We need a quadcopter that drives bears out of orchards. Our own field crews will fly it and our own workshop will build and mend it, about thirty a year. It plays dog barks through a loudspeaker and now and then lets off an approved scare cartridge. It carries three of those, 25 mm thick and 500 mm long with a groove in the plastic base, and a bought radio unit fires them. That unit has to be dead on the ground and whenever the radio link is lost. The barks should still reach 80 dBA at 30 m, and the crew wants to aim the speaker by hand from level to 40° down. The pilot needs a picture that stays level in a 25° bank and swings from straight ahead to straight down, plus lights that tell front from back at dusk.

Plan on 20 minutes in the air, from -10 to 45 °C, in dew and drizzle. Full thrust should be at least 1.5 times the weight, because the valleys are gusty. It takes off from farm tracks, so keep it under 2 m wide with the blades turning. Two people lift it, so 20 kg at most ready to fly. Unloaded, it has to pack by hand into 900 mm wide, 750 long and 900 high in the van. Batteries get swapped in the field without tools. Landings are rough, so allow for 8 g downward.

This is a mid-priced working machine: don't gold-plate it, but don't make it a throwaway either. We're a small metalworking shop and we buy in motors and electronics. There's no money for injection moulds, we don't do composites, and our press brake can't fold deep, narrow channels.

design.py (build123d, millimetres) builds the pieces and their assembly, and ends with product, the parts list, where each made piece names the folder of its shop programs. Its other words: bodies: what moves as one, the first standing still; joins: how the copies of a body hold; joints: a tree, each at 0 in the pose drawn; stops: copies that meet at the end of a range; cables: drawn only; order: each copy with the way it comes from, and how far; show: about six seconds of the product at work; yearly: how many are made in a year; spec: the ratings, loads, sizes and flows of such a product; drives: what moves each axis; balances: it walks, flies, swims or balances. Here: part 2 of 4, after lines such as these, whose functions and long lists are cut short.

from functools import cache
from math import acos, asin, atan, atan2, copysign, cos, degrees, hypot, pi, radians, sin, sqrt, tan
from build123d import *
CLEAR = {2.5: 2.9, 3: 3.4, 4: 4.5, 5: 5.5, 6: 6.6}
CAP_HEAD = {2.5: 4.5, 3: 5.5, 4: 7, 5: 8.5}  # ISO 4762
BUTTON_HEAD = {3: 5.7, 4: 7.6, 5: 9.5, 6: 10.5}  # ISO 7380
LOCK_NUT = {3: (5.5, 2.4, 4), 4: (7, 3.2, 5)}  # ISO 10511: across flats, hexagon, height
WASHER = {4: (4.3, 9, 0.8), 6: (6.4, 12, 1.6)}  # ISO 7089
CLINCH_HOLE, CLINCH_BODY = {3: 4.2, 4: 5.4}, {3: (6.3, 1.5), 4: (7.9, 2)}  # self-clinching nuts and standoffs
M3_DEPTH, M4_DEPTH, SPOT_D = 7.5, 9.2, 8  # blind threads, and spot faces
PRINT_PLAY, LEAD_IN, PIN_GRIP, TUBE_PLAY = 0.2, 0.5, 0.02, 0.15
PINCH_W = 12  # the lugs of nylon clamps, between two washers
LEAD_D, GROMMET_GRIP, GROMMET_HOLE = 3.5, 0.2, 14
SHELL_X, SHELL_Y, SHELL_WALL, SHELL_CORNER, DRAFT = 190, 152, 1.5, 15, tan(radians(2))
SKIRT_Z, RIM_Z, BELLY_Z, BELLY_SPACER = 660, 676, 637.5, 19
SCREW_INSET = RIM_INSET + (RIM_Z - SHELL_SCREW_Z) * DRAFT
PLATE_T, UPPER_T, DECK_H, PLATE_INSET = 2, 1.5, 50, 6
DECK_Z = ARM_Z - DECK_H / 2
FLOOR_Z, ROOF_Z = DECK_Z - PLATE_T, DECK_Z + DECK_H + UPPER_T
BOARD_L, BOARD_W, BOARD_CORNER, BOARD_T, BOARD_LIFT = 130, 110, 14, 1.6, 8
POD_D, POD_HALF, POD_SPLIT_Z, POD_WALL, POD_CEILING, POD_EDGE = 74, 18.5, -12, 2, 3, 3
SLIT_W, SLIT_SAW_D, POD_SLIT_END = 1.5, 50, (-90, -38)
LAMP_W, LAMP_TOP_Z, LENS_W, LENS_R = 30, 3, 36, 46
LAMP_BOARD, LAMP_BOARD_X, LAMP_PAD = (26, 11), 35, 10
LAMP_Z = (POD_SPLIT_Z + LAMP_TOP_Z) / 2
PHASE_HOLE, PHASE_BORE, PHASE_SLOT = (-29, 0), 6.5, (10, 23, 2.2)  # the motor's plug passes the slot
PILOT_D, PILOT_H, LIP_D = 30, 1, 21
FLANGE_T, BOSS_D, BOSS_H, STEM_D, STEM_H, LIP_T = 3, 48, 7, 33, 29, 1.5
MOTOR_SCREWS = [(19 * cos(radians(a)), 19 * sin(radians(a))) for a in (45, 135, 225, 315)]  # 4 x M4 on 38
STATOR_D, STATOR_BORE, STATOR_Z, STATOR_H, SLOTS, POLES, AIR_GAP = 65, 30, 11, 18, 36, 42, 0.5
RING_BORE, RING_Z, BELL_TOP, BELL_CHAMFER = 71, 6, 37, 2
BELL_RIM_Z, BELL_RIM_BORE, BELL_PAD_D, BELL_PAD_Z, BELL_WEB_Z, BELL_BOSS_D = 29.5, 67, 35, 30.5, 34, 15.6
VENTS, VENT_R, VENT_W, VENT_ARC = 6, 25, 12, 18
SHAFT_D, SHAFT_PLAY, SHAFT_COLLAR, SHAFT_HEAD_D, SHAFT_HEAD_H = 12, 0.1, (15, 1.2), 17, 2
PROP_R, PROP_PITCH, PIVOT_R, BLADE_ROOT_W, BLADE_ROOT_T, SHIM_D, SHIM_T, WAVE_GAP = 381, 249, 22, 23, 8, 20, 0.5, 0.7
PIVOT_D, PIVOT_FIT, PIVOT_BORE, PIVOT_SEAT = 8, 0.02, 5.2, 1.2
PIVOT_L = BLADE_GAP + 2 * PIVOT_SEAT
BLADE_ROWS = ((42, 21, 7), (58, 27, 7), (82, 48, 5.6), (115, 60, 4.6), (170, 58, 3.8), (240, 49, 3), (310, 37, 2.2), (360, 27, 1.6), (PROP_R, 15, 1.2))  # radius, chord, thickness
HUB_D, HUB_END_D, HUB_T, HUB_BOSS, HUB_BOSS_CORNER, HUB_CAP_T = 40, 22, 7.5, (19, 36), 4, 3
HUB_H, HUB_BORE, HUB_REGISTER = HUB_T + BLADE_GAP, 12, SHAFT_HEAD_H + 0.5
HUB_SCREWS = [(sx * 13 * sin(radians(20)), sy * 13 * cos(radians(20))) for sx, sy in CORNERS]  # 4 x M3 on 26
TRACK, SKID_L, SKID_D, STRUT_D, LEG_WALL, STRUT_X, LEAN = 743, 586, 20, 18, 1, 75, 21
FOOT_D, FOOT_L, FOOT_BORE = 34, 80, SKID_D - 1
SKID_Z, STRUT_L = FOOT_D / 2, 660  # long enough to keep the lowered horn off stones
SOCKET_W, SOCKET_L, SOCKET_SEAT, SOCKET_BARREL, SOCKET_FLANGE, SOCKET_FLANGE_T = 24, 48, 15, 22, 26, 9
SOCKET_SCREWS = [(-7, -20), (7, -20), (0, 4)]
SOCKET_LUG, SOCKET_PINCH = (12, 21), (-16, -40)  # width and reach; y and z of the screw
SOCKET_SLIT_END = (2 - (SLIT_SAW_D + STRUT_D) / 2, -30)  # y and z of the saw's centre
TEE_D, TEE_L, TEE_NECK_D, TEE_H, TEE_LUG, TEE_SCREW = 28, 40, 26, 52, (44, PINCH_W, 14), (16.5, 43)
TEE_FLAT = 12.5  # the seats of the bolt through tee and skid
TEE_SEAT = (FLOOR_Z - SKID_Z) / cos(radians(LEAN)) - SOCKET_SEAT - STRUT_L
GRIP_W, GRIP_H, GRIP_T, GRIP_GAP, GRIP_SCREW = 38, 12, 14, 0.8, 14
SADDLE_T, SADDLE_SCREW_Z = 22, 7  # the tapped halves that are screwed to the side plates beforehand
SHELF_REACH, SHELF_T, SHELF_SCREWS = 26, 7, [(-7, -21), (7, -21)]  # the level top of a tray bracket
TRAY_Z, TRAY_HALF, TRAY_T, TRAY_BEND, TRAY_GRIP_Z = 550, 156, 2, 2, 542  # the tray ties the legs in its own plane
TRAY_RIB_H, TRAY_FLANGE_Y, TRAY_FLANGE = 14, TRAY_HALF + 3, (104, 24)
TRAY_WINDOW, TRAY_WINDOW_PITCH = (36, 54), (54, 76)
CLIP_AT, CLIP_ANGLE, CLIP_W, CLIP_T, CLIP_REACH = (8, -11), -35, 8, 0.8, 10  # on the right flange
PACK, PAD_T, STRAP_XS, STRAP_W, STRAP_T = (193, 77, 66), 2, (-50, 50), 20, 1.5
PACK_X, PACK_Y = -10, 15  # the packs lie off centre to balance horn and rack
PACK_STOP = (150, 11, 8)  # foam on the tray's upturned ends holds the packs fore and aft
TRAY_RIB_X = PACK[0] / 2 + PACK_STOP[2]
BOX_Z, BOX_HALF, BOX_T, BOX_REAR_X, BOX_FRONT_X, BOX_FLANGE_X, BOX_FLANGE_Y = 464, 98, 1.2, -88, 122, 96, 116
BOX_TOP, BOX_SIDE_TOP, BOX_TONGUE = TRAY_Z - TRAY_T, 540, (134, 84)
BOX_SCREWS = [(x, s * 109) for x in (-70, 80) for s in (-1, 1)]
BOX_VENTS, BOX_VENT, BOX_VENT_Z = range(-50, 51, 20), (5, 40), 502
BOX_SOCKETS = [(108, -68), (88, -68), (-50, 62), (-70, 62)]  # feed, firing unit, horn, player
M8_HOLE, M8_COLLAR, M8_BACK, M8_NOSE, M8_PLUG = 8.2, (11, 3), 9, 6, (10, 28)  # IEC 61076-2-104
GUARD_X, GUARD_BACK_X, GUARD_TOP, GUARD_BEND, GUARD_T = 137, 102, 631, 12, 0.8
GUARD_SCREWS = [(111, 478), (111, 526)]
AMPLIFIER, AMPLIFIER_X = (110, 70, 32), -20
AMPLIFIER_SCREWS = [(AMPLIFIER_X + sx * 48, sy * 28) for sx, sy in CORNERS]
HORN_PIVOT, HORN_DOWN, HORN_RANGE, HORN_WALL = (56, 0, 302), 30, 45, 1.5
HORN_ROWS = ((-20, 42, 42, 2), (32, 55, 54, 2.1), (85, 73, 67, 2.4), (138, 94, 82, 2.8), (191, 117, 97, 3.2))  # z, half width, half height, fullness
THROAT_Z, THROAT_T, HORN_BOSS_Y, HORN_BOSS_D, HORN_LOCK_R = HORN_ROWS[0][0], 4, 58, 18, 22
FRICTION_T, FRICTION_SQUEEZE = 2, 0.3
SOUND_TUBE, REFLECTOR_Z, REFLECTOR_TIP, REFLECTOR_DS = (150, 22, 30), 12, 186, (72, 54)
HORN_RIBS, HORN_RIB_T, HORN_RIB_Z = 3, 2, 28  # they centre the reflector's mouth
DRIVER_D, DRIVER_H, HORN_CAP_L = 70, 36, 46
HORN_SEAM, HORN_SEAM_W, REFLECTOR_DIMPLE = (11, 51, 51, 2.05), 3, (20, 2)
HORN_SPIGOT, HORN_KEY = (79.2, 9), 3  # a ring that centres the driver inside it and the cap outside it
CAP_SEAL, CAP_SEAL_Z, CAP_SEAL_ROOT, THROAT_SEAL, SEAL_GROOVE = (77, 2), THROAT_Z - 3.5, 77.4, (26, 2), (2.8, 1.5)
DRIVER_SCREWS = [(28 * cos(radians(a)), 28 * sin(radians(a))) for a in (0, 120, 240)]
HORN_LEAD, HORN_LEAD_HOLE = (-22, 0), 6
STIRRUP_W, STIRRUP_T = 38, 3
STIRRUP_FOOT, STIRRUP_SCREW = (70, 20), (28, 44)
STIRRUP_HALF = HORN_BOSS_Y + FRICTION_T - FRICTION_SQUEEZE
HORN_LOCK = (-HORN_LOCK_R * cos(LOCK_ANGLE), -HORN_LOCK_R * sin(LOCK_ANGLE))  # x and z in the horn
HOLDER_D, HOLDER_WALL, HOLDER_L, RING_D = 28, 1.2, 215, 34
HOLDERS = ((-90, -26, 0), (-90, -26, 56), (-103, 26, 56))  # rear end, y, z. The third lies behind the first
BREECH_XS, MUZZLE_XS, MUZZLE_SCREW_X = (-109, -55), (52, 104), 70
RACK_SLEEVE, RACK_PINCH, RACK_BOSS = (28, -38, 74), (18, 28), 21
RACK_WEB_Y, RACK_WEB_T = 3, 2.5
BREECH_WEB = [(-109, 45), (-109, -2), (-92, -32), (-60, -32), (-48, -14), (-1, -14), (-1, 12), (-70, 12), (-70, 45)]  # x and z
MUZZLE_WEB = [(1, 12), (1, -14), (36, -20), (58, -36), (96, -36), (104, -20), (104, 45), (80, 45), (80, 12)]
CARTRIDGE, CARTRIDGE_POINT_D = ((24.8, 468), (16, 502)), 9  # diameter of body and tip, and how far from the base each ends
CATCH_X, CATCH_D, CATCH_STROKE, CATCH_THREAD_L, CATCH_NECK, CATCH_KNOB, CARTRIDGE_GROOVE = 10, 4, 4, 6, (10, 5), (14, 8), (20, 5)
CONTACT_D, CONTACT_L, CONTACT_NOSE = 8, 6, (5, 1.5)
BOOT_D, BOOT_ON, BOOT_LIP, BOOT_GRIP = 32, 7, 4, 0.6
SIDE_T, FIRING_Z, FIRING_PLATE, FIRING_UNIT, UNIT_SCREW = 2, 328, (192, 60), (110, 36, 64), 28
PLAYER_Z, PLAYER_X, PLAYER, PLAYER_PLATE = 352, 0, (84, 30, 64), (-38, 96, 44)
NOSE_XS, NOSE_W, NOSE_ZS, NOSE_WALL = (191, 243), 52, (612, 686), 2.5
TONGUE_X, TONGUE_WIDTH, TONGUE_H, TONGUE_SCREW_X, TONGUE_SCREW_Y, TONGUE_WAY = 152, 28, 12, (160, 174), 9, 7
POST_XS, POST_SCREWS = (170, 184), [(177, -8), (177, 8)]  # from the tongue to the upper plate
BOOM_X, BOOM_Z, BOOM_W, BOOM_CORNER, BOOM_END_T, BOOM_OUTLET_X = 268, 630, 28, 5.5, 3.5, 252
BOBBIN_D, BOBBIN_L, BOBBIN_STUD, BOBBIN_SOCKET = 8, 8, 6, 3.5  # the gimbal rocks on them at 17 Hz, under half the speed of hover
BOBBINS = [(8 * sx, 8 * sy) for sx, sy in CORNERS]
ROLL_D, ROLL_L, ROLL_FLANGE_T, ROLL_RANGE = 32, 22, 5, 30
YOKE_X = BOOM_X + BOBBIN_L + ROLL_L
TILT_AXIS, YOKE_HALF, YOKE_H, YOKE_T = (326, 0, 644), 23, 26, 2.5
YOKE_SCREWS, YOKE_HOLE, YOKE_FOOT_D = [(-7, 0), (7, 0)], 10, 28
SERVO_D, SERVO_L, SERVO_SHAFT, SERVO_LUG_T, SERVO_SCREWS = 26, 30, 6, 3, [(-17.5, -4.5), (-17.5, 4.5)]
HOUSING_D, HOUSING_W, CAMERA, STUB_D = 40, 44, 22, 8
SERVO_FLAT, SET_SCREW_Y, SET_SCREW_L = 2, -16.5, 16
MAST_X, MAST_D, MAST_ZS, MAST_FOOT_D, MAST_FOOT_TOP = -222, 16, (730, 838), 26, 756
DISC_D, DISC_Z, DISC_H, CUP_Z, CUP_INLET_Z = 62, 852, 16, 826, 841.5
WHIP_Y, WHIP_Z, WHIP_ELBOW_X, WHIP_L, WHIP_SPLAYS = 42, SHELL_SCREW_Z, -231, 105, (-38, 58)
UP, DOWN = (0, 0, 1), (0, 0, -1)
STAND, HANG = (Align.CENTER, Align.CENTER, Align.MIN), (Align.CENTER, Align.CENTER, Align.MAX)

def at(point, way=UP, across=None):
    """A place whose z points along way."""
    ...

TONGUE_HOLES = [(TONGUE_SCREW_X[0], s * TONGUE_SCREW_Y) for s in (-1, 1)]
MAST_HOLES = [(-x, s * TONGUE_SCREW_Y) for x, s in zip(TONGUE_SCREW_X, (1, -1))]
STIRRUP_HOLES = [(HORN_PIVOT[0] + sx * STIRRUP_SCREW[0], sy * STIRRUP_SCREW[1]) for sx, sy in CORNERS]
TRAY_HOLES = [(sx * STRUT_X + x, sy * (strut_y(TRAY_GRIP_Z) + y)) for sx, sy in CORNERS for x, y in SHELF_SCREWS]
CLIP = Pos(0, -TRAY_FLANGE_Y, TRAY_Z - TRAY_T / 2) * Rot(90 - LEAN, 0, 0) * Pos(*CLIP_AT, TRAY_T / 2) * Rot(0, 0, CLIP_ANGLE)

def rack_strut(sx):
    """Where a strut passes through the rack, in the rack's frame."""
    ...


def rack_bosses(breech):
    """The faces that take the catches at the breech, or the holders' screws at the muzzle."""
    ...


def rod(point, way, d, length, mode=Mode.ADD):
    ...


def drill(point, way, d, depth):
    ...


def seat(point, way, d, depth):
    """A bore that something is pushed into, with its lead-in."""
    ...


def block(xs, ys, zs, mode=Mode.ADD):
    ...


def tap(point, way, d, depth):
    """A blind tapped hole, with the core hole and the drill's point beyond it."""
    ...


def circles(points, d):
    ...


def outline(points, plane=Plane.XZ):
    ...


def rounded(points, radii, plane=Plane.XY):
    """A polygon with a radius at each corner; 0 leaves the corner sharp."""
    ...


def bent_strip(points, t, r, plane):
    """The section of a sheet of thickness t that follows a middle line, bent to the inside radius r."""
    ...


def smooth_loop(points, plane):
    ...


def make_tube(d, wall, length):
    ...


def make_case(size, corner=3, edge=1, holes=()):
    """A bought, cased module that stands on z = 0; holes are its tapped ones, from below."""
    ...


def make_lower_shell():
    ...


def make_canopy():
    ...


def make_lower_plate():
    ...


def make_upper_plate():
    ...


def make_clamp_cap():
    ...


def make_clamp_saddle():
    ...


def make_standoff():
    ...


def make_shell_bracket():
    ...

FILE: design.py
def make_lens():
    r, height, (length, width) = POD_D / 2, LAMP_TOP_Z - POD_SPLIT_Z - PRINT_PLAY, LAMP_BOARD
    with BuildPart() as part:
        with BuildSketch(Plane.XY.offset(POD_SPLIT_Z)) as plan:
            Circle(LENS_R)
            Circle(r - POD_WALL - 2, mode=Mode.SUBTRACT)
            Rectangle(LENS_R + 1, LENS_W, align=(Align.MIN, Align.CENTER), mode=Mode.INTERSECT)
            fillet(plan.vertices().filter_by(lambda v: v.X > r), 4)
        extrude(amount=height)
        # Grooves that straddle the wall of the pod
        with BuildSketch(Plane.XY.offset(POD_SPLIT_Z)):
            Circle(r + PRINT_PLAY)
            Circle(r - POD_WALL - PRINT_PLAY, mode=Mode.SUBTRACT)
            Rectangle(2 * LENS_R, LAMP_W - 2 * PRINT_PLAY, mode=Mode.SUBTRACT)
        extrude(amount=height, mode=Mode.SUBTRACT)
        # The lamp board's pocket and ledges, and room for its diodes
        zs = (LAMP_Z - width / 2 - PRINT_PLAY, LAMP_Z + width / 2 + PRINT_PLAY)
        block((0, LAMP_BOARD_X + BOARD_T), (-length / 2 - PRINT_PLAY, length / 2 + PRINT_PLAY), zs, Mode.SUBTRACT)
        block((0, LENS_R - 4), (1 - length / 2, length / 2 - 1), zs, Mode.SUBTRACT)
    return part.part


def make_lamp_board():
    with BuildPart() as part:
        Box(*LAMP_BOARD, BOARD_T, align=STAND)
    return part.part


# ================================================================ motor
def make_motor():
    """The still part: mount, bearings and windings."""
    r, bore, pilot, lip = STATOR_D / 2, (SHAFT_D + SHAFT_PLAY) / 2, PILOT_D / 2 - 0.03, STEM_H - LIP_T
    section = [(bore, -PILOT_H), (pilot, -PILOT_H), (pilot, 0), (POD_D / 2, 0), (POD_D / 2, FLANGE_T), (BOSS_D / 2, FLANGE_T), (BOSS_D / 2, BOSS_H),
               (STEM_D / 2, BOSS_H), (STEM_D / 2, STEM_H), (LIP_D / 2, STEM_H), (LIP_D / 2, lip), (bore, lip)]
    with BuildPart() as part:
        revolve(outline(section), Axis.Z)
        for x, y in MOTOR_SCREWS:
            drill((x, y, 0), UP, 4, BOSS_H)
        drill((*PHASE_HOLE, 0), UP, PHASE_BORE, FLANGE_T)
        with BuildSketch(Plane.XY.offset(STATOR_Z)):
            Circle(20)
            with PolarLocations(r - 7, SLOTS):
                Rectangle(13, 2)
            with PolarLocations(r - 0.8, SLOTS):
                Rectangle(1.5, 4.2)
            Circle(STATOR_BORE / 2, mode=Mode.SUBTRACT)
        extrude(amount=STATOR_H)
        with BuildSketch(Plane.XY.offset(STATOR_Z - 2.5)):  # the coils
            with PolarLocations(r - 6.5, SLOTS):
                Rectangle(9, 3.5)
        extrude(amount=STATOR_H + 5)
    return part.part


def make_motor_bell():
    """The turning part: bell, magnets, and the shaft with the collar that keeps it in."""
    low, boss, top = -PILOT_H - SHAFT_PLAY, STEM_H - LIP_T + SHAFT_PLAY, BELL_TOP + SHAFT_HEAD_H
    (collar, thick), shaft, head, rim = SHAFT_COLLAR, SHAFT_D / 2, SHAFT_HEAD_D / 2 - 0.03, POD_D / 2
    section = [(0, low - thick), (collar / 2, low - thick), (collar / 2, low), (shaft, low), (shaft, boss), (BELL_BOSS_D / 2, boss), (BELL_BOSS_D / 2, BELL_PAD_Z), (BELL_PAD_D / 2, BELL_PAD_Z),
               (BELL_PAD_D / 2, BELL_WEB_Z), (BELL_RIM_BORE / 2, BELL_WEB_Z), (BELL_RIM_BORE / 2, BELL_RIM_Z), (RING_BORE / 2, BELL_RIM_Z), (RING_BORE / 2, RING_Z), (rim, RING_Z),
               (rim, BELL_TOP - BELL_CHAMFER), (rim - BELL_CHAMFER, BELL_TOP), (head, BELL_TOP), (head, top - 0.4), (head - 0.4, top), (0, top)]
    with BuildPart() as part:
        revolve(outline(section), Axis.Z)
        with BuildSketch(Plane.XY.offset(STATOR_Z)):
            with PolarLocations(STATOR_D / 2 + AIR_GAP, POLES):
                Rectangle(3, 4, align=(Align.MIN, Align.CENTER))
        extrude(amount=STATOR_H)
        with BuildSketch(Plane.XY.offset(BELL_WEB_Z)):
            for k in range(VENTS):
                SlotArc(Edge.make_circle(VENT_R, start_angle=360 * k / VENTS - VENT_ARC / 2, end_angle=360 * k / VENTS + VENT_ARC / 2), VENT_W)
        extrude(amount=BELL_TOP - BELL_WEB_Z, dir=UP, mode=Mode.SUBTRACT)
        for x, y in HUB_SCREWS:
            drill((x, y, BELL_TOP), DOWN, 3, BELL_TOP - BELL_PAD_Z)
    return part.part


# ================================================================ propeller
def hub_plan():
    big, small = HUB_D / 2, HUB_END_D / 2
    c = (big - small) / PIVOT_R
    s = sqrt(1 - c * c)
    with BuildSketch() as sketch:
        Circle(big)
        with Locations((-PIVOT_R, 0), (PIVOT_R, 0)):
            Circle(small)
        upper = [(PIVOT_R + small * c, small * s), (big * c, big * s), (-big * c, big * s), (-PIVOT_R - small * c, small * s)]
        Polygon(*upper, *[(-x, -y) for x, y in upper], align=None)
    return sketch.sketch


def make_propeller_hub():
    with BuildPart() as part:
        extrude(hub_plan(), amount=HUB_T)
        with BuildSketch():
            RectangleRounded(*HUB_BOSS, HUB_BOSS_CORNER)
        extrude(amount=HUB_H)
        seat((0, 0, 0), UP, SHAFT_HEAD_D, HUB_REGISTER)
        with Locations((0, 0)):
            Hole(HUB_BORE / 2)
        with Locations(*HUB_SCREWS):
            Hole(CLEAR[3] / 2)
        with Locations((-PIVOT_R, 0, HUB_T), (PIVOT_R, 0, HUB_T)):
            CounterBoreHole(5 / 2, PIVOT_D / 2, PIVOT_SEAT)
    return part.part


def make_hub_cap():
    with BuildPart() as part:
        with BuildSketch():
            add(hub_plan())
            circles(HUB_SCREWS, CLEAR[3])
            circles([(-PIVOT_R, 0), (PIVOT_R, 0)], PIVOT_BORE)
        extrude(amount=HUB_CAP_T)
        for s in (-1, 1):
            drill((s * PIVOT_R, 0, 0), UP, PIVOT_D, PIVOT_SEAT)
    return part.part


def make_pivot_bush():
    return make_ring(PIVOT_BORE, PIVOT_D - PIVOT_FIT, PIVOT_L)


def airfoil(radius, chord, thick, spin):
    """A blade's section; near the root it fades into a level oval."""
    blend = min(1, (radius - BLADE_ROWS[0][0]) / (BLADE_ROWS[2][0] - BLADE_ROWS[0][0]))
    angle, points = blend * min(atan(PROP_PITCH / (2 * pi * radius)), radians(22)), []
    for k in range(17):
        c, s = cos(k * pi / 8), sin(k * pi / 8)
        u, v = chord * (c / 2 - 0.1 * blend), thick / 2 * s * (1 + 0.45 * blend * c) + 0.04 * blend * chord * s * s
        points.append((radius - PIVOT_R, spin * (u * cos(angle) - v * sin(angle)), u * sin(angle) + v * cos(angle)))
    return Face(Wire([Edge.make_spline(side, parameters=list(range(9))) for side in (points[:9], points[8:])]))


def make_blade(spin):
    with BuildPart() as part:
        with BuildSketch():
            Circle(BLADE_ROOT_W / 2)
            Rectangle(BLADE_ROWS[0][0] - PIVOT_R + 1, BLADE_ROOT_W, align=(Align.MIN, Align.CENTER))
            Circle((PIVOT_D + 0.1) / 2, mode=Mode.SUBTRACT)
        extrude(amount=BLADE_ROOT_T / 2, both=True)
        loft([airfoil(*row, spin) for row in BLADE_ROWS], ruled=True)
    return part.part


# ================================================================ landing gear
SOCKET_FACE = Rot(-LEAN, 0, 0)  # level, in the leg's frame


def socket_side():
    r, slope = SOCKET_W / 2, tan(radians(LEAN))
    tip = [tuple((SOCKET_FACE * Pos(0, -SOCKET_FLANGE, -z)).position)[1:] for z in (0, SOCKET_FLANGE_T)]
    side = [(r, -r * slope), *tip, (-r, r * slope - SOCKET_FLANGE_T / cos(radians(LEAN))), (-r, -SOCKET_L + 16), (-SOCKET_LUG[1], -SOCKET_L + 16), (-SOCKET_LUG[1], -SOCKET_L), (r, -SOCKET_L)]
    return rounded(side, (0, 0, 0, 4.2, 4.2, 0, 0, 0), Plane.YZ)


def socket_barrel():
    """The barrel is round, with a lug for the pinch screw."""
    r = SOCKET_W / 2
    with BuildSketch(Plane.XY.offset(-SOCKET_L)) as sketch:
        Circle(r)
        Rectangle(SOCKET_LUG[0], SOCKET_LUG[1] + 1, align=(Align.CENTER, Align.MAX))
        fillet(sketch.vertices().filter_by(lambda v: -r < v.Y < -r / 2), 4.2)
    return sketch.sketch


def make_leg_socket():
    r = SOCKET_W / 2
    with BuildPart() as part:
        extrude(socket_side(), amount=r, both=True)
        with BuildPart(mode=Mode.SUBTRACT):
            block((-r, r), (-2 * r, r), (-SOCKET_L, SOCKET_BARREL - SOCKET_L))
            extrude(socket_barrel(), amount=SOCKET_BARREL, mode=Mode.SUBTRACT)
        seat((0, 0, -SOCKET_L), UP, STRUT_D + TUBE_PLAY, SOCKET_L - SOCKET_SEAT)
        with BuildSketch(Plane.YZ):
            with Locations((SOCKET_SLIT_END[0], SOCKET_SLIT_END[1] - 25)):
                SlotCenterToCenter(50, SLIT_SAW_D, rotation=90)
        extrude(amount=SLIT_W / 2, both=True, mode=Mode.SUBTRACT)
        drill((0, *SOCKET_PINCH), (1, 0, 0), CLEAR[4], r)
        drill((0, *SOCKET_PINCH), (-1, 0, 0), 4, r)
        drill((SOCKET_LUG[0] / 2, *SOCKET_PINCH), (1, 0, 0), SPOT_D, r)
        down = (SOCKET_FACE * Pos(DOWN)).position
        for x, y in SOCKET_SCREWS[:2]:
            drill((SOCKET_FACE * Pos(x, y)).position, down, 4, SOCKET_FLANGE_T + 2)
        tap((SOCKET_FACE * Pos(*SOCKET_SCREWS[2])).position, down, 4, M4_DEPTH)
    return part.part


def make_strut():
    return make_tube(STRUT_D, LEG_WALL, STRUT_L)


def make_skid():
    with BuildPart() as part:
        add(make_tube(SKID_D, LEG_WALL, SKID_L))
        for s in (-1, 1):
            drill((-SKID_D, 0, SKID_L / 2 + s * STRUT_X), (1, 0, 0), CLEAR[3], 2 * SKID_D)
    return part.part


def make_skid_sleeve():
    return make_tube(FOOT_D, (FOOT_D - FOOT_BORE) / 2, FOOT_L)


def make_skid_plug():
    with BuildPart() as part:
        Cylinder(SKID_D / 2, 3, align=STAND)
        fillet(part.edges().sort_by(Axis.Z)[-1], 2)
        rod((0, 0, 0), DOWN, SKID_D - 2 * LEG_WALL + 0.6, 12)
    return part.part


def make_skid_tee():
    with BuildPart() as part:
        rod((-TEE_L / 2, 0, 0), (1, 0, 0), TEE_D, TEE_L)
        Cylinder(TEE_NECK_D / 2, TEE_H, align=STAND)
        with BuildSketch(Plane.XZ):
            with Locations((0, TEE_SCREW[1])):
                RectangleRounded(TEE_LUG[0], TEE_LUG[2], 5)
        extrude(amount=TEE_LUG[1] / 2, both=True)
        for s in (-1, 1):
            seat((s * TEE_L / 2, 0, 0), (-s, 0, 0), SKID_D + PRINT_PLAY / 2, TEE_L / 2)
        seat((0, 0, TEE_H), DOWN, STRUT_D + PRINT_PLAY / 2, TEE_H - TEE_SEAT)
        Box(2 * TEE_L, SLIT_W, TEE_H, align=STAND, mode=Mode.SUBTRACT)
        for s in (-1, 1):
            drill((s * TEE_SCREW[0], -TEE_D / 2, TEE_SCREW[1]), (0, 1, 0), CLEAR[4], TEE_D)
            drill((0, s * TEE_FLAT, 0), (0, s, 0), SPOT_D, TEE_D)
        drill((0, -TEE_FLAT, 0), (0, 1, 0), CLEAR[3], TEE_D)
    return part.part


def grip_section():
    with BuildSketch() as sketch:
        with Locations((0, (GRIP_H + GRIP_GAP / 2) / 2)):
            RectangleRounded(GRIP_W, GRIP_H - GRIP_GAP / 2, 1)
        Circle(STRUT_D / 2, mode=Mode.SUBTRACT)
    return sketch.sketch


def make_strut_clamp():
    with BuildPart() as part:
        extrude(grip_section(), amount=GRIP_T / 2, both=True)
        for s in (-1, 1):
            drill((s * GRIP_SCREW, 0, 0), (0, 1, 0), CLEAR[4], GRIP_H)
    return part.part


def make_strut_saddle():
    with BuildPart() as part:
        extrude(grip_section(), amount=SADDLE_T / 2, both=True)
        for s in (-1, 1):
            drill((s * GRIP_SCREW, 0, 0), (0, 1, 0), 4, GRIP_H)
            drill((s * GRIP_SCREW, 0, s * SADDLE_SCREW_Z), (0, 1, 0), 3, GRIP_H)
    return part.part


def tray_bracket_side():
    """Half a clamp on the inner side of a strut, with a level shelf on top."""
    top, face, back = BOX_TOP - TRAY_GRIP_Z, -GRIP_GAP / 2, -GRIP_H
    tip = [tuple((SOCKET_FACE * Pos(0, -SHELF_REACH, z)).position)[1:] for z in (top, top - SHELF_T)]
    upper, lower = ((y, z / cos(radians(LEAN)) - y * tan(radians(LEAN))) for y, z in ((face, top), (back, top - SHELF_T)))
    return rounded([(face, -GRIP_T / 2), upper, *tip, lower, (back, -GRIP_T / 2)], (0, 0, 0, 0, 5.2, 0), Plane.YZ)


def shelf_holes():
    return [SOCKET_FACE * at((x, y, BOX_TOP - TRAY_GRIP_Z), DOWN) for x, y in SHELF_SCREWS]


def make_tray_bracket():
    with BuildPart() as part:
        extrude(tray_bracket_side(), amount=GRIP_W / 2, both=True)
        drill((0, 0, -GRIP_T), UP, STRUT_D, 2 * GRIP_T)
        for s in (-1, 1):
            drill((s * GRIP_SCREW, 0, 0), (0, -1, 0), 4, GRIP_H + 2)
        with Locations(*shelf_holes()):
            Hole(4 / 2)
    return part.part


# ================================================================ tray and payload box
def tray_openings(z=0):
    with BuildSketch(Plane.XY.offset(z)) as sketch:
        with Locations(*[(x, PACK_Y + s * (PACK[1] + 1.5)) for x in STRAP_XS for s in (-1, 1)]):
            SlotOverall(STRAP_W + 6, 4)
        with Locations((PACK_X, PACK_Y)), GridLocations(*TRAY_WINDOW_PITCH, 3, 2):
            RectangleRounded(*TRAY_WINDOW, 8)
        with Locations(*BOX_SCREWS):
            Circle(CLEAR[3] / 2)
    return sketch.sketch


def make_tray():
    z, (length, depth) = TRAY_Z - TRAY_T / 2, TRAY_FLANGE
    rear, front = (PACK_X + s * (TRAY_RIB_X + TRAY_T / 2) for s in (-1, 1))
    flange = [(TRAY_HALF, z), (TRAY_FLANGE_Y, z), (TRAY_FLANGE_Y + depth * sin(radians(LEAN)), z - depth * cos(radians(LEAN)))]
    with BuildPart() as part:
        extrude(bent_strip([(rear, z + TRAY_RIB_H), (rear, z), (front, z), (front, z + TRAY_RIB_H)], TRAY_T, TRAY_BEND, Plane.XZ), amount=TRAY_HALF, both=True)
        for s in (-1, 1):
            extrude(bent_strip([(s * y, z) for y, z in flange], TRAY_T, TRAY_BEND, Plane.YZ), amount=length / 2, both=True)
        extrude(tray_openings(TRAY_Z), amount=TRAY_T, dir=DOWN, mode=Mode.SUBTRACT)
        with Locations(*[Pos(x, y, TRAY_Z) for x, y in TRAY_HOLES]):
            Hole(CLEAR[4] / 2, TRAY_T)
        with Locations(CLIP):
            Hole(CLEAR[3] / 2, 2 * TRAY_T)
    return part.part


def make_pack_stop():
    return make_case(PACK_STOP, corner=2, edge=0)


def make_lead_clip():
    eye = (-CLIP_W / 2, -CLIP_REACH, LEAD_D / 2 + CLIP_T)
    with BuildPart() as part:
        Cylinder(CLIP_W / 2, CLIP_T, align=STAND)
        block((-CLIP_W / 2, CLIP_W / 2), (-CLIP_REACH, 0), (0, CLIP_T))
        rod(eye, (1, 0, 0), LEAD_D + 2 * CLIP_T, CLIP_W)
        drill(eye, (1, 0, 0), LEAD_D, CLIP_W)
        drill((0, 0, 0), UP, CLEAR[3], CLIP_T)
    return part.part


def make_battery_pad():
    with BuildPart() as part:
        with BuildSketch():
            RectangleRounded(PACK[0] - 3, 2 * PACK[1] - 4, 8)
            with GridLocations(*TRAY_WINDOW_PITCH, 3, 2):
                RectangleRounded(*TRAY_WINDOW, 8, mode=Mode.SUBTRACT)
        extrude(amount=PAD_T)
    return part.part


def make_battery():
    with BuildPart() as part:
        Box(*PACK, align=STAND)
        fillet(part.edges().filter_by(Axis.X), 4)
    return part.part


def make_battery_strap():
    height = PACK[2] + PAD_T + TRAY_T
    with BuildPart() as part:
        with BuildSketch(Plane.YZ) as loop:
            with Locations((0, height / 2)):
                Rectangle(2 * (PACK[1] + STRAP_T), height + 2 * STRAP_T)
                fillet(loop.vertices().group_by(Axis.Y)[-1], 4 + STRAP_T)
            add(rounded([(-PACK[1], 0), (PACK[1], 0), (PACK[1], height), (-PACK[1], height)], (0, 0, 4, 4)), mode=Mode.SUBTRACT)
        extrude(amount=STRAP_W / 2, both=True)
    return part.part


def make_payload_box():
    m, r = BOX_T / 2, BOX_T + 0.3
    start = BOX_REAR_X + BOX_T + r + 1.5
    side = [(BOX_HALF - m, BOX_Z + m), (BOX_HALF - m, BOX_TOP - m), (BOX_FLANGE_Y, BOX_TOP - m)]
    with BuildPart() as part:
        extrude(bent_strip([(-y, z) for y, z in reversed(side)] + side, BOX_T, r, Plane.YZ.offset(start)), amount=BOX_FRONT_X - start, dir=(1, 0, 0))
        block((BOX_FLANGE_X, BOX_FRONT_X), (-BOX_FLANGE_Y, BOX_FLANGE_Y), (BOX_SIDE_TOP, BOX_TOP), Mode.SUBTRACT)
        block((BOX_FRONT_X, BOX_TONGUE[0]), (-BOX_TONGUE[1], BOX_TONGUE[1]), (BOX_Z, BOX_Z + BOX_T))
        rear = [(BOX_REAR_X + m, BOX_SIDE_TOP), (BOX_REAR_X + m, BOX_Z + m), (start, BOX_Z + m)]
        extrude(bent_strip(rear, BOX_T, r, Plane.XZ), amount=BOX_HALF - 4, both=True)
        with BuildSketch(Plane.XZ):
            with Locations(*[(x, BOX_VENT_Z) for x in BOX_VENTS]):
                SlotOverall(BOX_VENT[1], BOX_VENT[0], rotation=90)
            with Locations(*GUARD_SCREWS):
                Circle(CLINCH_HOLE[3] / 2)
        extrude(amount=BOX_HALF, both=True, mode=Mode.SUBTRACT)
        for points, d in ((BOX_SCREWS, CLINCH_HOLE[3]), (AMPLIFIER_SCREWS, CLEAR[3]), (STIRRUP_HOLES, CLEAR[4]), (BOX_SOCKETS, M8_HOLE)):
            for x, y in points:
                drill((x, y, BOX_Z), UP, d, BOX_TOP - BOX_Z)
    return part.part


def make_front_guard():
    x, y = GUARD_X - GUARD_T / 2, BOX_HALF + GUARD_T / 2
    with BuildPart() as part:
        extrude(bent_strip([(GUARD_BACK_X, -y), (x, -y), (x, y), (GUARD_BACK_X, y)], GUARD_T, GUARD_BEND, Plane.XY.offset(BOX_Z)), amount=GUARD_TOP - BOX_Z, dir=UP)
        for sx, z in GUARD_SCREWS:
            drill((sx, -2 * y, z), (0, 1, 0), CLEAR[3], 4 * y)
    return part.part


def make_box_socket():
    with BuildPart() as part:  # M8 x 1 at both ends; the panel's face is z = 0
        rod((0, 0, -M8_BACK), UP, 8, M8_BACK + M8_COLLAR[1] + M8_NOSE)
        rod((0, 0, 0), UP, *M8_COLLAR)
    return part.part

def make_box_plug():
    with BuildPart() as part:
        rod((0, 0, 0), UP, *M8_PLUG)
        chamfer(part.edges().sort_by(Axis.Z)[-1], 2)
        drill((0, 0, 0), UP, 8, M8_NOSE + 2)
    return part.part


def make_amplifier():
    with BuildPart() as part:
        add(make_case(AMPLIFIER, holes=[(x - AMPLIFIER_X, y, 3, 8) for x, y in AMPLIFIER_SCREWS]))
        with Locations((0, 0, AMPLIFIER[2])):  # cooling fins
            with GridLocations(0, 8, 1, 7):
                Box(AMPLIFIER[0], 5, 12, mode=Mode.SUBTRACT)
    return part.part


# ================================================================ horn
def horn_section(z, half_w, half_h, n):
    turns = [k * pi / 16 for k in range(32)]
    reach = [(abs(cos(t)) ** n + abs(sin(t)) ** n) ** (-1 / n) for t in turns]
    return smooth_loop([(half_h * r * cos(t), half_w * r * sin(t)) for r, t in zip(reach, turns)], Plane.XY.offset(z))


def horn_pad(y):
    """The outline of boss and friction pad: round the pivot and round the lock screw."""
    with BuildSketch(Plane.XZ.offset(-y)) as sketch:
        SlotCenterPoint((HORN_LOCK[0] / 2, HORN_LOCK[1] / 2), (0, 0), HORN_BOSS_D)
    return sketch.sketch


def reflector_bore(z):
    """The radius inside the reflector's skirt."""
    big, small = (d / 2 for d in REFLECTOR_DS)
    return big - HORN_WALL + (small + 0.2 - big) * (z - REFLECTOR_Z) / (REFLECTOR_TIP - 4 - REFLECTOR_Z)


def make_horn():
    length, throat, bore = SOUND_TUBE
    post, floor = REFLECTOR_TIP - 4, THROAT_Z + THROAT_T
    with BuildPart() as part:
        loft([horn_section(*row) for row in HORN_ROWS])
        extrude(horn_section(*HORN_SEAM), amount=HORN_SEAM_W, dir=UP)
        for s in (-1, 1):
            extrude(horn_pad(s * HORN_BOSS_Y), amount=HORN_BOSS_Y - 30, dir=(0, -s, 0))
        with BuildPart(mode=Mode.SUBTRACT):
            loft([horn_section(z, w - HORN_WALL, h - HORN_WALL, n) for z, w, h, n in HORN_ROWS])
            split(bisect_by=Plane.XY.offset(floor), keep=Keep.TOP)
        # The sound tube, with ribs, two crossed fins and a post for the reflector
        rib = [(throat / 2, floor), (reflector_bore(REFLECTOR_Z) - 0.3, floor), *((reflector_bore(z) - 0.3, z) for z in (REFLECTOR_Z, HORN_RIB_Z)), (throat / 2, 2 * HORN_RIB_Z)]
        for k in range(HORN_RIBS):
            extrude(outline(rib, Plane.XZ.rotated((0, 0, 360 * (k + 0.5) / HORN_RIBS))), amount=HORN_RIB_T / 2, both=True)
        for wall, mode in ((HORN_WALL, Mode.ADD), (0, Mode.SUBTRACT)):
            revolve(outline([(0, THROAT_Z), (throat / 2 + wall, THROAT_Z), (bore / 2 + wall, length - 15), (bore / 2 + wall, length), (0, length)]), Axis.Z, mode=mode)
        fin = [(bore / 2 + 1, length - 8), (bore / 2 + 1, length), (4, post - 4)]
        for plane in (Plane.XZ, Plane.YZ):
            extrude(outline(fin + [(-x, z) for x, z in reversed(fin)], plane), amount=HORN_RIB_T / 2, both=True)
        rod((0, 0, length), UP, 10, post - length)
        drill((0, 0, post), DOWN, 4, 9)
        # The spigot, with a notch for the cap's key, and the grooves of both seals
        inner, outer, end, root, (width, depth) = DRIVER_D / 2 + PRINT_PLAY, HORN_SPIGOT[0] / 2, THROAT_Z - HORN_SPIGOT[1], CAP_SEAL_ROOT / 2, SEAL_GROOVE
        groove = [(outer, CAP_SEAL_Z - width / 2), (root, CAP_SEAL_Z - width / 2), (root, CAP_SEAL_Z + width / 2), (outer, CAP_SEAL_Z + width / 2)]
        revolve(outline([(inner, THROAT_Z), (inner, end + 1), (inner + 1, end), (outer, end), *groove, (outer, THROAT_Z)]), Axis.Z)
        block((inner + 2, outer + 1), (-HORN_KEY / 2 - PRINT_PLAY, HORN_KEY / 2 + PRINT_PLAY), (end, end + HORN_KEY), Mode.SUBTRACT)
        add(Pos(0, 0, THROAT_Z) * make_ring(sum(THROAT_SEAL) - width, sum(THROAT_SEAL) + width, depth), mode=Mode.SUBTRACT)
        for x, y in DRIVER_SCREWS:
            drill((x, y, THROAT_Z), UP, CLEAR[4], THROAT_T)
        for s in (-1, 1):
            drill((0, s * HORN_BOSS_Y, 0), (0, -s, 0), 7, 11)
            drill((HORN_LOCK[0], s * HORN_BOSS_Y, HORN_LOCK[1]), (0, -s, 0), 5, 10)
    return part.part


def make_reflector():
    big, small, tip = REFLECTOR_DS[0] / 2, REFLECTOR_DS[1] / 2, REFLECTOR_TIP
    section = [(big, REFLECTOR_Z), (small, tip), (CLEAR[3] / 2, tip), (CLEAR[3] / 2, tip - 4), *((reflector_bore(z), z) for z in (tip - 4, REFLECTOR_Z))]
    with BuildPart() as part:
        revolve(rounded(section, (0, 14, 0, 0, 11, 0), Plane.XZ), Axis.Z)
        drill((0, 0, tip), DOWN, *REFLECTOR_DIMPLE)
    return part.part


def make_horn_cap():
    r, back, boss = HORN_ROWS[0][1], THROAT_Z - HORN_CAP_L, THROAT_Z - DRIVER_H
    section = [(r, THROAT_Z - 0.3), (r - 3, back), (4.5, back), (4.5, boss - 3), (CLEAR[4] / 2, boss - 3), (CLEAR[4] / 2, boss), (7, boss), (7, back + HORN_WALL),
               (r - 3 - HORN_WALL, back + HORN_WALL), (r - HORN_WALL, THROAT_Z - 0.3)]
    with BuildPart() as part:
        revolve(rounded(section, (0, 10, 0, 0, 0, 0, 0, 0, 8, 0), Plane.XZ), Axis.Z)
        drill((*HORN_LEAD, back), UP, HORN_LEAD_HOLE, 2 * HORN_WALL)
        key_z = THROAT_Z - HORN_SPIGOT[1]
        block((r - 4, r - HORN_WALL), (-HORN_KEY / 2, HORN_KEY / 2), (key_z - HORN_KEY, key_z + HORN_KEY - 0.6))
    return part.part


def make_horn_driver():
    with BuildPart() as part:
        rod((0, 0, THROAT_Z), DOWN, DRIVER_D, DRIVER_H)
        chamfer(part.edges().sort_by(Axis.Z)[0], 4)
        drill((0, 0, THROAT_Z), DOWN, SOUND_TUBE[1], 12)
        drill((0, 0, THROAT_Z - DRIVER_H), UP, 4, 9)
        for x, y in DRIVER_SCREWS:
            drill((x, y, THROAT_Z), DOWN, 4, 9)
    return part.part


def make_friction_pad():
    with BuildPart() as part:
        with BuildSketch():
            with Locations((HORN_LOCK_R / 2, 0)):
                SlotCenterToCenter(HORN_LOCK_R, HORN_BOSS_D)
            circles([(0, 0)], CLEAR[6])
            circles([(HORN_LOCK_R, 0)], CLEAR[4])
        extrude(amount=FRICTION_T)
    return part.part


def stirrup_openings(plane=Plane.XY):
    """The pivot hole and the slot whose ends stop the horn."""
    half = HORN_RANGE / 2 - degrees((CLEAR[4] - 4) / 2 / HORN_LOCK_R)
    with BuildSketch(plane) as sketch:
        Circle(6.2 / 2)
        SlotArc(Edge.make_circle(HORN_LOCK_R, start_angle=90 - half, end_angle=90 + half), CLEAR[4])
    return sketch.sketch


def make_horn_bracket():
    # Half the stirrup; in one piece it is too deep for the brake
    y, top = STIRRUP_HALF + STIRRUP_T / 2, BOX_Z - HORN_PIVOT[2]
    with BuildPart() as part:
        extrude(bent_strip([(STIRRUP_SCREW[1], top - STIRRUP_T / 2), (y, top - STIRRUP_T / 2), (y, 0)], STIRRUP_T, STIRRUP_T, Plane.YZ), amount=STIRRUP_W / 2, both=True)
        rod((0, STIRRUP_HALF, 0), (0, 1, 0), STIRRUP_W, STIRRUP_T)
        with BuildSketch(Plane.XY.offset(top)):
            with Locations((0, STIRRUP_SCREW[1])):
                RectangleRounded(*STIRRUP_FOOT, 5)
            circles([(s * STIRRUP_SCREW[0], STIRRUP_SCREW[1]) for s in (-1, 1)], CLEAR[4])
        extrude(amount=-STIRRUP_T)
        extrude(stirrup_openings(Plane.XZ), amount=2 * y, both=True, mode=Mode.SUBTRACT)
    return part.part


# ================================================================ rack and side units
def rack_block(xs, sx, web, breech):
    """Three rings on a slit sleeve that grips a strut."""
    (d, low, high), strut = RACK_SLEEVE, rack_strut(sx)
    with BuildPart() as part:
        for _, y, z in HOLDERS:
            rod((xs[0], y, z), (1, 0, 0), RING_D, xs[1] - xs[0])
        with Locations(*rack_bosses(breech)):
            Cylinder(7 if breech else 5.5, RACK_BOSS, align=HANG)
        (_, side, lower), (_, _, upper), _ = HOLDERS
        block(xs, (side - 4, side + 4), (lower, upper))
        if breech:
            block(xs, (side - RING_D / 2, side - RING_D / 2 + RACK_WEB_T), (lower, upper))
        extrude(outline(web, Plane.XZ.offset(-RACK_WEB_Y)), amount=RACK_WEB_T, dir=(0, 1, 0))
        with Locations(strut):
            with Locations((0, 0, low)):
                Cylinder(d / 2, high - low, align=STAND)
            with Locations((0, -13, 28), (0, 13, 56)):
                Box(20, 26, 30)
            with Locations((0, -13, 28)):
                Box(20, 26, 80)
            with Locations((-sx * RACK_PINCH[0] / 2 - sx * 4, 0, RACK_PINCH[1])):
                Box(RACK_PINCH[0] + 6, PINCH_W, 14)
            Cylinder(STRUT_D / 2 + PRINT_PLAY / 4, 4 * high, mode=Mode.SUBTRACT)
            with Locations((-sx * 20, 0, 0)):
                Box(40, SLIT_W, 4 * high, mode=Mode.SUBTRACT)
            with Locations(at((-sx * RACK_PINCH[0], 0, RACK_PINCH[1]), (0, 1, 0))):
                Cylinder(CLEAR[4] / 2, 16, mode=Mode.SUBTRACT)
            with Locations(at((-sx * RACK_PINCH[0], -PINCH_W / 2, RACK_PINCH[1]), (0, -1, 0))):
                Cylinder(WASHER[4][1] / 2 + PRINT_PLAY, 40, align=STAND, mode=Mode.SUBTRACT)
        for end, y, z in HOLDERS:
            seat((xs[1], y, z), (-1, 0, 0), HOLDER_D + 2 * PRINT_PLAY, xs[1] - (end if breech else xs[0]))
            drill((xs[0], y, z), (1, 0, 0), CONTACT_D + PRINT_PLAY / 2, 30)
        with Locations(*rack_bosses(breech)):
            Cylinder((7 if breech else 5) / 2, RACK_BOSS, align=HANG, mode=Mode.SUBTRACT)
    return part.part


def make_breech_block():
    return rack_block(BREECH_XS, -1, BREECH_WEB, breech=True)


def make_rack_block():
    return rack_block(MUZZLE_XS, 1, MUZZLE_WEB, breech=False)


def make_cartridge_holder():
    with BuildPart() as part:
        add(make_tube(HOLDER_D, HOLDER_WALL, HOLDER_L))
        drill((0, 0, CATCH_X), (1, 0, 0), CATCH_D + 1, HOLDER_D)
    return part.part


def make_muzzle_boot():
    with BuildPart() as part:
        rod((0, 0, -BOOT_ON), UP, BOOT_D, BOOT_ON + BOOT_LIP)
        fillet(part.edges().sort_by(Axis.Z)[-1], 1.5)
        drill((0, 0, 0), DOWN, HOLDER_D - BOOT_GRIP, BOOT_ON)
        seat((0, 0, BOOT_LIP), DOWN, CARTRIDGE[0][0] - BOOT_GRIP, BOOT_LIP)
    return part.part


def make_cartridge():
    (body, length), (tip, whole) = CARTRIDGE
    r, root, near, far = body / 2, CARTRIDGE_GROOVE[0] / 2, CATCH_X - CARTRIDGE_GROOVE[1] / 2, CATCH_X + CARTRIDGE_GROOVE[1] / 2
    base = [(0, 0), (root - 0.5, 0), (r, 5), (r, near), (root, near), (root, far), (r, far)]  # its cone lifts the catch
    with BuildPart() as part:
        revolve(outline([*base, (r, length - 6), (tip / 2, length + 4), (CARTRIDGE_POINT_D / 2, whole), (0, whole)]), Axis.Z)
        drill((0, 0, 0), UP, CONTACT_NOSE[0] + 2, CONTACT_NOSE[1])
    return part.part


def make_cartridge_catch():
    with BuildPart() as part:
        with BuildSketch():
            RegularPolygon(CATCH_NECK[0] / 2, 6, major_radius=False)
        extrude(amount=CATCH_NECK[1])
        rod((0, 0, 0), DOWN, 6, CATCH_THREAD_L)
        Hole(CATCH_D / 2 + 0.05)
        drill((0, 0, -2), UP, CATCH_D + 1, 2 + CATCH_STROKE)
    return part.part


def make_catch_pin():
    tip = CARTRIDGE_GROOVE[0] / 2 + 0.2 - RACK_BOSS
    with BuildPart() as part:
        rod((0, 0, tip), UP, CATCH_D, CATCH_NECK[1] - tip)
        chamfer(part.edges().sort_by(Axis.Z)[0], 0.3)
        rod((0, 0, 0), DOWN, CATCH_D + 0.9, 1.5)
        rod((0, 0, CATCH_NECK[1]), UP, CATCH_NECK[0], CATCH_KNOB[1])
        rod((0, 0, CATCH_NECK[1] + CATCH_KNOB[1]), DOWN, CATCH_KNOB[0], CATCH_KNOB[1] / 2)
        fillet(part.edges().sort_by(Axis.Z)[-1], 2)
    return part.part


def make_breech_contact():
    with BuildPart() as part:
        rod((0, 0, 0), DOWN, CONTACT_D, CONTACT_L)
        rod((0, 0, 0), UP, *CONTACT_NOSE)
    return part.part


def side_plate(x0, x1, height, grips, unit_x):
    with BuildPart() as part:
        with BuildSketch():
            with Locations(((x0 + x1) / 2, 0)):
                RectangleRounded(x1 - x0, height, 8)
            circles([(x - s * GRIP_SCREW, s * SADDLE_SCREW_Z) for x in grips for s in (-1, 1)], CLEAR[3])
            circles([(unit_x + s * UNIT_SCREW, 0) for s in (-1, 1)], CLEAR[4])
            circles([(unit_x, 0)], 26)
        extrude(amount=SIDE_T)
    return part.part


def make_firing_plate():
    return side_plate(-FIRING_PLATE[0] / 2, FIRING_PLATE[0] / 2, FIRING_PLATE[1], (-STRUT_X, STRUT_X), 0)


def make_player_plate():
    return side_plate(*PLAYER_PLATE, (STRUT_X,), PLAYER_X)


UNIT_HOLES = [(s * UNIT_SCREW, 0, 4, 9) for s in (-1, 1)]


def make_firing_unit():
    length, depth, height = FIRING_UNIT
    with BuildPart() as part:
        add(make_case((length, height, depth), 6, 2, UNIT_HOLES))
        rod((-25, height / 2, depth / 2), (0, 1, 0), 16, 5)  # key switch, with its key
        block((-32, -18), (height / 2 + 5, height / 2 + 20), (depth / 2 - 1.5, depth / 2 + 1.5))
        block((18, 32), (height / 2, height / 2 + 14), (6, depth - 6))  # guard of the arm switch
    return part.part


def make_player():
    length, depth, height = PLAYER
    return make_case((length, height, depth), 22, 6, UNIT_HOLES)


# ================================================================ nose camera
def make_nose_mount():
    (back, front), (low, high), half = NOSE_XS, NOSE_ZS, TONGUE_WIDTH / 2
    with BuildPart() as part:
        with BuildSketch(Plane.YZ.offset(back)):
            with Locations((0, (low + high) / 2)):
                RectangleRounded(NOSE_W, high - low, 16)
        extrude(amount=front - back)
        fillet(part.edges().group_by(Axis.X)[-1], 9)
        with BuildSketch(Plane.YZ.offset(front - 12)):
            with Locations((0, BOOM_Z)):
                RectangleRounded(BOOM_W, BOOM_W, BOOM_CORNER)
        extrude(amount=BOOM_X - front + 12)
        # Head and boom are hollow, and open toward the shell
        with BuildSketch(Plane.YZ.offset(back)):
            with Locations((0, (low + high) / 2)):
                RectangleRounded(NOSE_W - 2 * NOSE_WALL, high - low - 2 * NOSE_WALL, 16 - NOSE_WALL)
        extrude(amount=front - back - 6, mode=Mode.SUBTRACT)
        with BuildSketch(Plane.YZ.offset(back)):
            with Locations((0, BOOM_Z)):
                RectangleRounded(BOOM_W - 2 * NOSE_WALL, BOOM_W - 2 * NOSE_WALL, BOOM_CORNER - NOSE_WALL)
        extrude(amount=BOOM_X - back - BOOM_END_T, mode=Mode.SUBTRACT)
        drill((BOOM_OUTLET_X, 0, BOOM_Z), DOWN, 10, BOOM_W)
        for y, z in BOBBINS:
            drill((BOOM_X, y, BOOM_Z + z), (-1, 0, 0), CLEAR[3], BOOM_END_T)
        # The tongue that is screwed to the lower plate, and its post to the upper one
        block(POST_XS, (-half, half), (DECK_Z, DECK_Z + DECK_H))
        block((TONGUE_X, back + 8), (-half, half), (DECK_Z, DECK_Z + TONGUE_H))
        block((back, back + 8), (1 - NOSE_W / 2, NOSE_W / 2 - 1), (DECK_Z - 4, DECK_Z + 8))
        block((back, back + 8), (-half, half), (DECK_Z, high - 2))
        block((POST_XS[1], back), (-half, half), (DECK_Z, RIM_Z))
        drill((TONGUE_X, 0, DECK_Z + TONGUE_H / 2), (1, 0, 0), TONGUE_WAY, back + 8 - TONGUE_X)
        for x, y in TONGUE_HOLES:
            drill((x, y, DECK_Z), UP, CLEAR[4], TONGUE_H)
        for x, y in POST_SCREWS:
            drill((x, y, DECK_Z + DECK_H), DOWN, 4, 9)
    return part.part


def make_gimbal_damper():
    with BuildPart() as part:
        rod((0, 0, 0), DOWN, BOBBIN_D, BOBBIN_L)
        rod((0, 0, 0), UP, 3, BOBBIN_STUD)
        drill((0, 0, -BOBBIN_L), UP, 3, BOBBIN_SOCKET)
    return part.part


def make_roll_servo():
    length = ROLL_L - ROLL_FLANGE_T - 0.3
    with BuildPart() as part:
        rod((0, 0, 0), UP, ROLL_D, length)
        chamfer(part.edges().sort_by(Axis.Z)[0], LEAD_IN)
        drill((0, 0, 4), UP, STUB_D + 0.1, length)
        for x, y in BOBBINS:
            drill((x, y, 0), UP, 3, M3_DEPTH)
    return part.part


def make_roll_output():
    with BuildPart() as part:
        rod((0, 0, ROLL_L), DOWN, ROLL_D, ROLL_FLANGE_T)
        chamfer(part.edges().sort_by(Axis.Z)[-1], 1)
        rod((0, 0, ROLL_L), DOWN, STUB_D, ROLL_L - 4.1)
        for x, y in YOKE_SCREWS:
            drill((x, y, ROLL_L), DOWN, 3, ROLL_FLANGE_T)
    return part.part


def make_camera_yoke():
    x, y, z = YOKE_X - TILT_AXIS[0] + YOKE_T / 2, YOKE_HALF + YOKE_T / 2, BOOM_Z - TILT_AXIS[2]
    with BuildPart() as part:
        extrude(bent_strip([(0, -y), (x, -y), (x, y), (0, y)], YOKE_T, YOKE_T, Plane.XY), amount=YOKE_H / 2, both=True)
        for s in (-1, 1):
            rod((0, s * YOKE_HALF, 0), (0, s, 0), YOKE_H, YOKE_T)
        for (hx, hz), d in [((0, 0), YOKE_HOLE), *((p, 2.5) for p in SERVO_SCREWS)]:
            drill((hx, -2 * y, hz), (0, 1, 0), d, 4 * y)
        rod((x - YOKE_T / 2, 0, z), (1, 0, 0), YOKE_FOOT_D, YOKE_T)
        for hy, hz in YOKE_SCREWS:
            drill((x - YOKE_T, hy, z + hz), (1, 0, 0), CLEAR[3], 2 * YOKE_T)
    return part.part


def tilt_barrel():
    """The outside that the servo and the idler cap share: a barrel with a lug, standing on the yoke's ear."""
    with BuildPart() as part:
        Cylinder(SERVO_D / 2, SERVO_L, align=STAND)
        fillet(part.edges().sort_by(Axis.Z)[-1], 5)
        with BuildSketch():
            with Locations((-11, 0)):
                RectangleRounded(22, 17, 3)
            circles(SERVO_SCREWS, CLEAR[2.5])
        extrude(amount=SERVO_LUG_T)
        rod((0, 0, 0), DOWN, YOKE_HOLE - 0.3, YOKE_T)
    return part.part


def make_tilt_servo():
    with BuildPart() as part:
        add(tilt_barrel())
        drill((0, 0, -YOKE_T), UP, SERVO_SHAFT + 0.1, 14)
    return part.part


def make_servo_shaft():
    with BuildPart() as part:
        rod((0, 0, 11.9), DOWN, SERVO_SHAFT, 23.9)
        block((SERVO_FLAT, SERVO_SHAFT), (-3, 3), (-12, -YOKE_T - 1), Mode.SUBTRACT)
    return part.part


def make_idler_cap():
    with BuildPart() as part:
        add(tilt_barrel())
        rod((0, 0, 0), DOWN, STUB_D - 2 * PRINT_PLAY, 11)
        drill((0, 0, -11), UP, 4.5, 16)
        drill((0, 0, 3), UP, SERVO_D - 6, SERVO_L - 7)
        drill((0, 0, 16), (-1, 0, 0), 7, SERVO_D)
    return part.part


def make_camera_housing():
    r, half, pocket = HOUSING_D / 2, HOUSING_W / 2, CAMERA / 2 + PRINT_PLAY / 2
    with BuildPart() as part:
        rod((0, -half, 0), (0, 1, 0), HOUSING_D, HOUSING_W)
        fillet(part.edges().filter_by(GeomType.CIRCLE), 5)
        with BuildSketch(Plane.YZ):
            RectangleRounded(CAMERA + 6, CAMERA + 6, 4)
        extrude(amount=r + 2)
        block((-6, 2 * r), (-pocket, pocket), (-pocket, pocket), Mode.SUBTRACT)
        drill((0, half, 0), (0, -1, 0), STUB_D, half)
        # The servo's shaft, and the set screw on its flat
        drill((0, -half, 0), (0, 1, 0), SERVO_SHAFT + PRINT_PLAY, half)
        drill((0, SET_SCREW_Y, 0), (1, 0, 0), CLEAR[3], r)
        drill((r, SET_SCREW_Y, 0), (-1, 0, 0), 4, 8)
    return part.part


def make_camera():
    with BuildPart() as part:
        block((-6, 16), (-CAMERA / 2, CAMERA / 2), (-CAMERA / 2, CAMERA / 2))
        rod((16, 0, 0), (1, 0, 0), 16, 10)
        drill((26, 0, 0), (-1, 0, 0), 12, 1.5)
    return part.part


# ================================================================ tail
def make_mast_foot():
    half, way_z = TONGUE_WIDTH / 2, ROOF_Z + TONGUE_H / 2
    with BuildPart() as part:
        block((MAST_X, -TONGUE_X), (-half, half), (ROOF_Z, ROOF_Z + TONGUE_H))
        block((0.5 - SHELL_X, 3 - SHELL_X), (-half, half), (RIM_Z + 0.6, ROOF_Z))  # closes the canopy's slot
        rod((MAST_X, 0, ROOF_Z), UP, TONGUE_WIDTH, TONGUE_H)
        rod((MAST_X, 0, ROOF_Z), UP, MAST_FOOT_D, MAST_FOOT_TOP - ROOF_Z)
        chamfer(part.edges().sort_by(Axis.Z)[-1], 3)
        extrude(outline([(MAST_X, ROOF_Z + TONGUE_H), (-SHELL_X - 2, ROOF_Z + TONGUE_H), (MAST_X + 10, MAST_FOOT_TOP - 6), (MAST_X, MAST_FOOT_TOP - 6)]), amount=3, both=True)
        seat((MAST_X, 0, MAST_FOOT_TOP), DOWN, MAST_D + PRINT_PLAY, MAST_FOOT_TOP - MAST_ZS[0])
        drill((MAST_X, 0, way_z - TONGUE_WAY / 2), UP, MAST_D - 2, 20)
        drill((MAST_X, 0, way_z), (1, 0, 0), TONGUE_WAY, 80)
        for x, y in MAST_HOLES:
            drill((x, y, ROOF_Z), UP, CLEAR[4], TONGUE_H)
            drill((x, y, ROOF_Z + TONGUE_H), DOWN, 8.2, 2)
    return part.part


def make_mast():
    return make_tube(MAST_D, LEG_WALL, MAST_ZS[1] - MAST_ZS[0])


def make_antenna_cup():
    bore, top, stop = MAST_D / 2 + PRINT_PLAY / 2, DISC_Z - CUP_Z, MAST_ZS[1] - CUP_Z
    section = [(bore, 0), (bore + 2, 0), (bore + 5, 11), (DISC_D / 2 - 3, top - 2), (DISC_D / 2 - 3, top), (bore - 2, top), (bore - 2, stop), (bore, stop)]
    with BuildPart() as part:
        revolve(rounded(section, (0, 0, 14, 0, 0, 0, 0, 0), Plane.XZ), Axis.Z)
        drill((0, 0, CUP_INLET_Z - CUP_Z), (1, 0, 0), 4.5, DISC_D)
    return part.part


def make_antenna_disc():
    with BuildPart() as part:
        revolve(rounded([(0, 0), (DISC_D / 2, 0), (DISC_D / 2, DISC_H - 4), (0, DISC_H)], (0, 2, 7, 0), Plane.XZ), Axis.Z)
    return part.part


def make_whip_antenna():
    reach = WHIP_ELBOW_X + SHELL_X - SCREW_INSET
    with BuildPart() as part:
        rod((0, 0, 0), (1, 0, 0), 6, 9)
        rod((0, 0, 0), (-1, 0, 0), 10, -reach + 5)
        with Locations(at((reach, 0, 0), DOWN)):
            Cone(4.5, 3, WHIP_L, align=STAND)
    return part.part


# ================================================================ standard parts
def socket_screw(d, length, head):
    with BuildPart() as part:
        revolve(outline([(0, -length), (0.38 * d, -length), (d / 2, 0.12 * d - length), (d / 2, 0), *head, (0, head[-1][1])]), Axis.Z)
        with BuildSketch(Plane.XY.offset(head[-1][1])):
            RegularPolygon(0.31 * d, 6, major_radius=False)
        extrude(amount=-0.55 * head[-1][1], mode=Mode.SUBTRACT)
    return part.part


@cache
def cap_screw(d, length):
    r = CAP_HEAD[d] / 2
    return socket_screw(d, length, [(r, 0), (r, 0.9 * d), (0.9 * r, d)])


@cache
def button_screw(d, length):
    r, h = BUTTON_HEAD[d] / 2, 0.55 * d
    return socket_screw(d, length, [(r, 0), (r, 0.15 * h), (0.9 * r, 0.4 * h), (0.42 * r, h)])


def hex_nut(d, flats, height, collar=0):
    with BuildPart() as part:
        with BuildSketch():
            RegularPolygon(flats / 2, 6, major_radius=False)
        extrude(amount=height)
        if collar:
            Cylinder(0.47 * flats, collar, align=STAND)
        Hole(d / 2)
    return part.part


@cache
def lock_nut(d):
    return hex_nut(d, *LOCK_NUT[d])


def make_ring(bore, d, height):
    return make_tube(d, (d - bore) / 2, height)


@cache
def insert(d, length):
    with BuildPart() as part:
        rod((0, 0, 0), DOWN, d + 1, length)
        Hole(d / 2)
    return part.part


@cache
def washer(d):
    return make_ring(*WASHER[d])


@cache
def clinch_nut(d):
    with BuildPart() as part:
        rod((0, 0, 0), UP, *CLINCH_BODY[d])
        rod((0, 0, 0), DOWN, CLINCH_HOLE[d], 0.9)
        Hole(d / 2)
    return part.part


def make_set_screw(d, length):
    with BuildPart() as part:
        rod((0, 0, 0), DOWN, d, length)
        chamfer(part.edges().sort_by(Axis.Z)[0], 0.12 * d)
        with BuildSketch():
            RegularPolygon(d / 4, 6, major_radius=False)
        extrude(amount=-2, mode=Mode.SUBTRACT)
    return part.part


def make_dowel(d, length):
    with BuildPart() as part:
        Cylinder(d / 2, length, align=STAND)
        chamfer(part.edges().filter_by(GeomType.CIRCLE), 0.5)
    return part.part


def make_o_ring(bore, cord):
    with BuildPart() as part:
        Torus((bore + cord) / 2, cord / 2)
    return part.part


def make_grommet(hole, sheet):
    """It is slit, to go round a made-up lead, and tight on it, to take a pull off its end."""
    waist, rim = hole / 2, hole / 2 + 2
    with BuildPart() as part:
        revolve(outline([(0, -1.5), (rim, -1.5), (rim, 0), (waist, 0), (waist, sheet), (rim, sheet), (rim, sheet + 1.5), (0, sheet + 1.5)]), Axis.Z)
        Hole((LEAD_D - GROMMET_GRIP) / 2)
        block((-rim - 1, 0), (-0.05, 0.05), (-2, sheet + 2), Mode.SUBTRACT)
    return part.part


if __name__ == "__main__":
    lower_shell, canopy, lower_plate, upper_plate = make_lower_shell(), make_canopy(), make_lower_plate(), make_upper_plate()
    saddle, clamp_cap, standoff, bracket = make_clamp_saddle(), make_clamp_cap(), make_standoff(), make_shell_bracket()
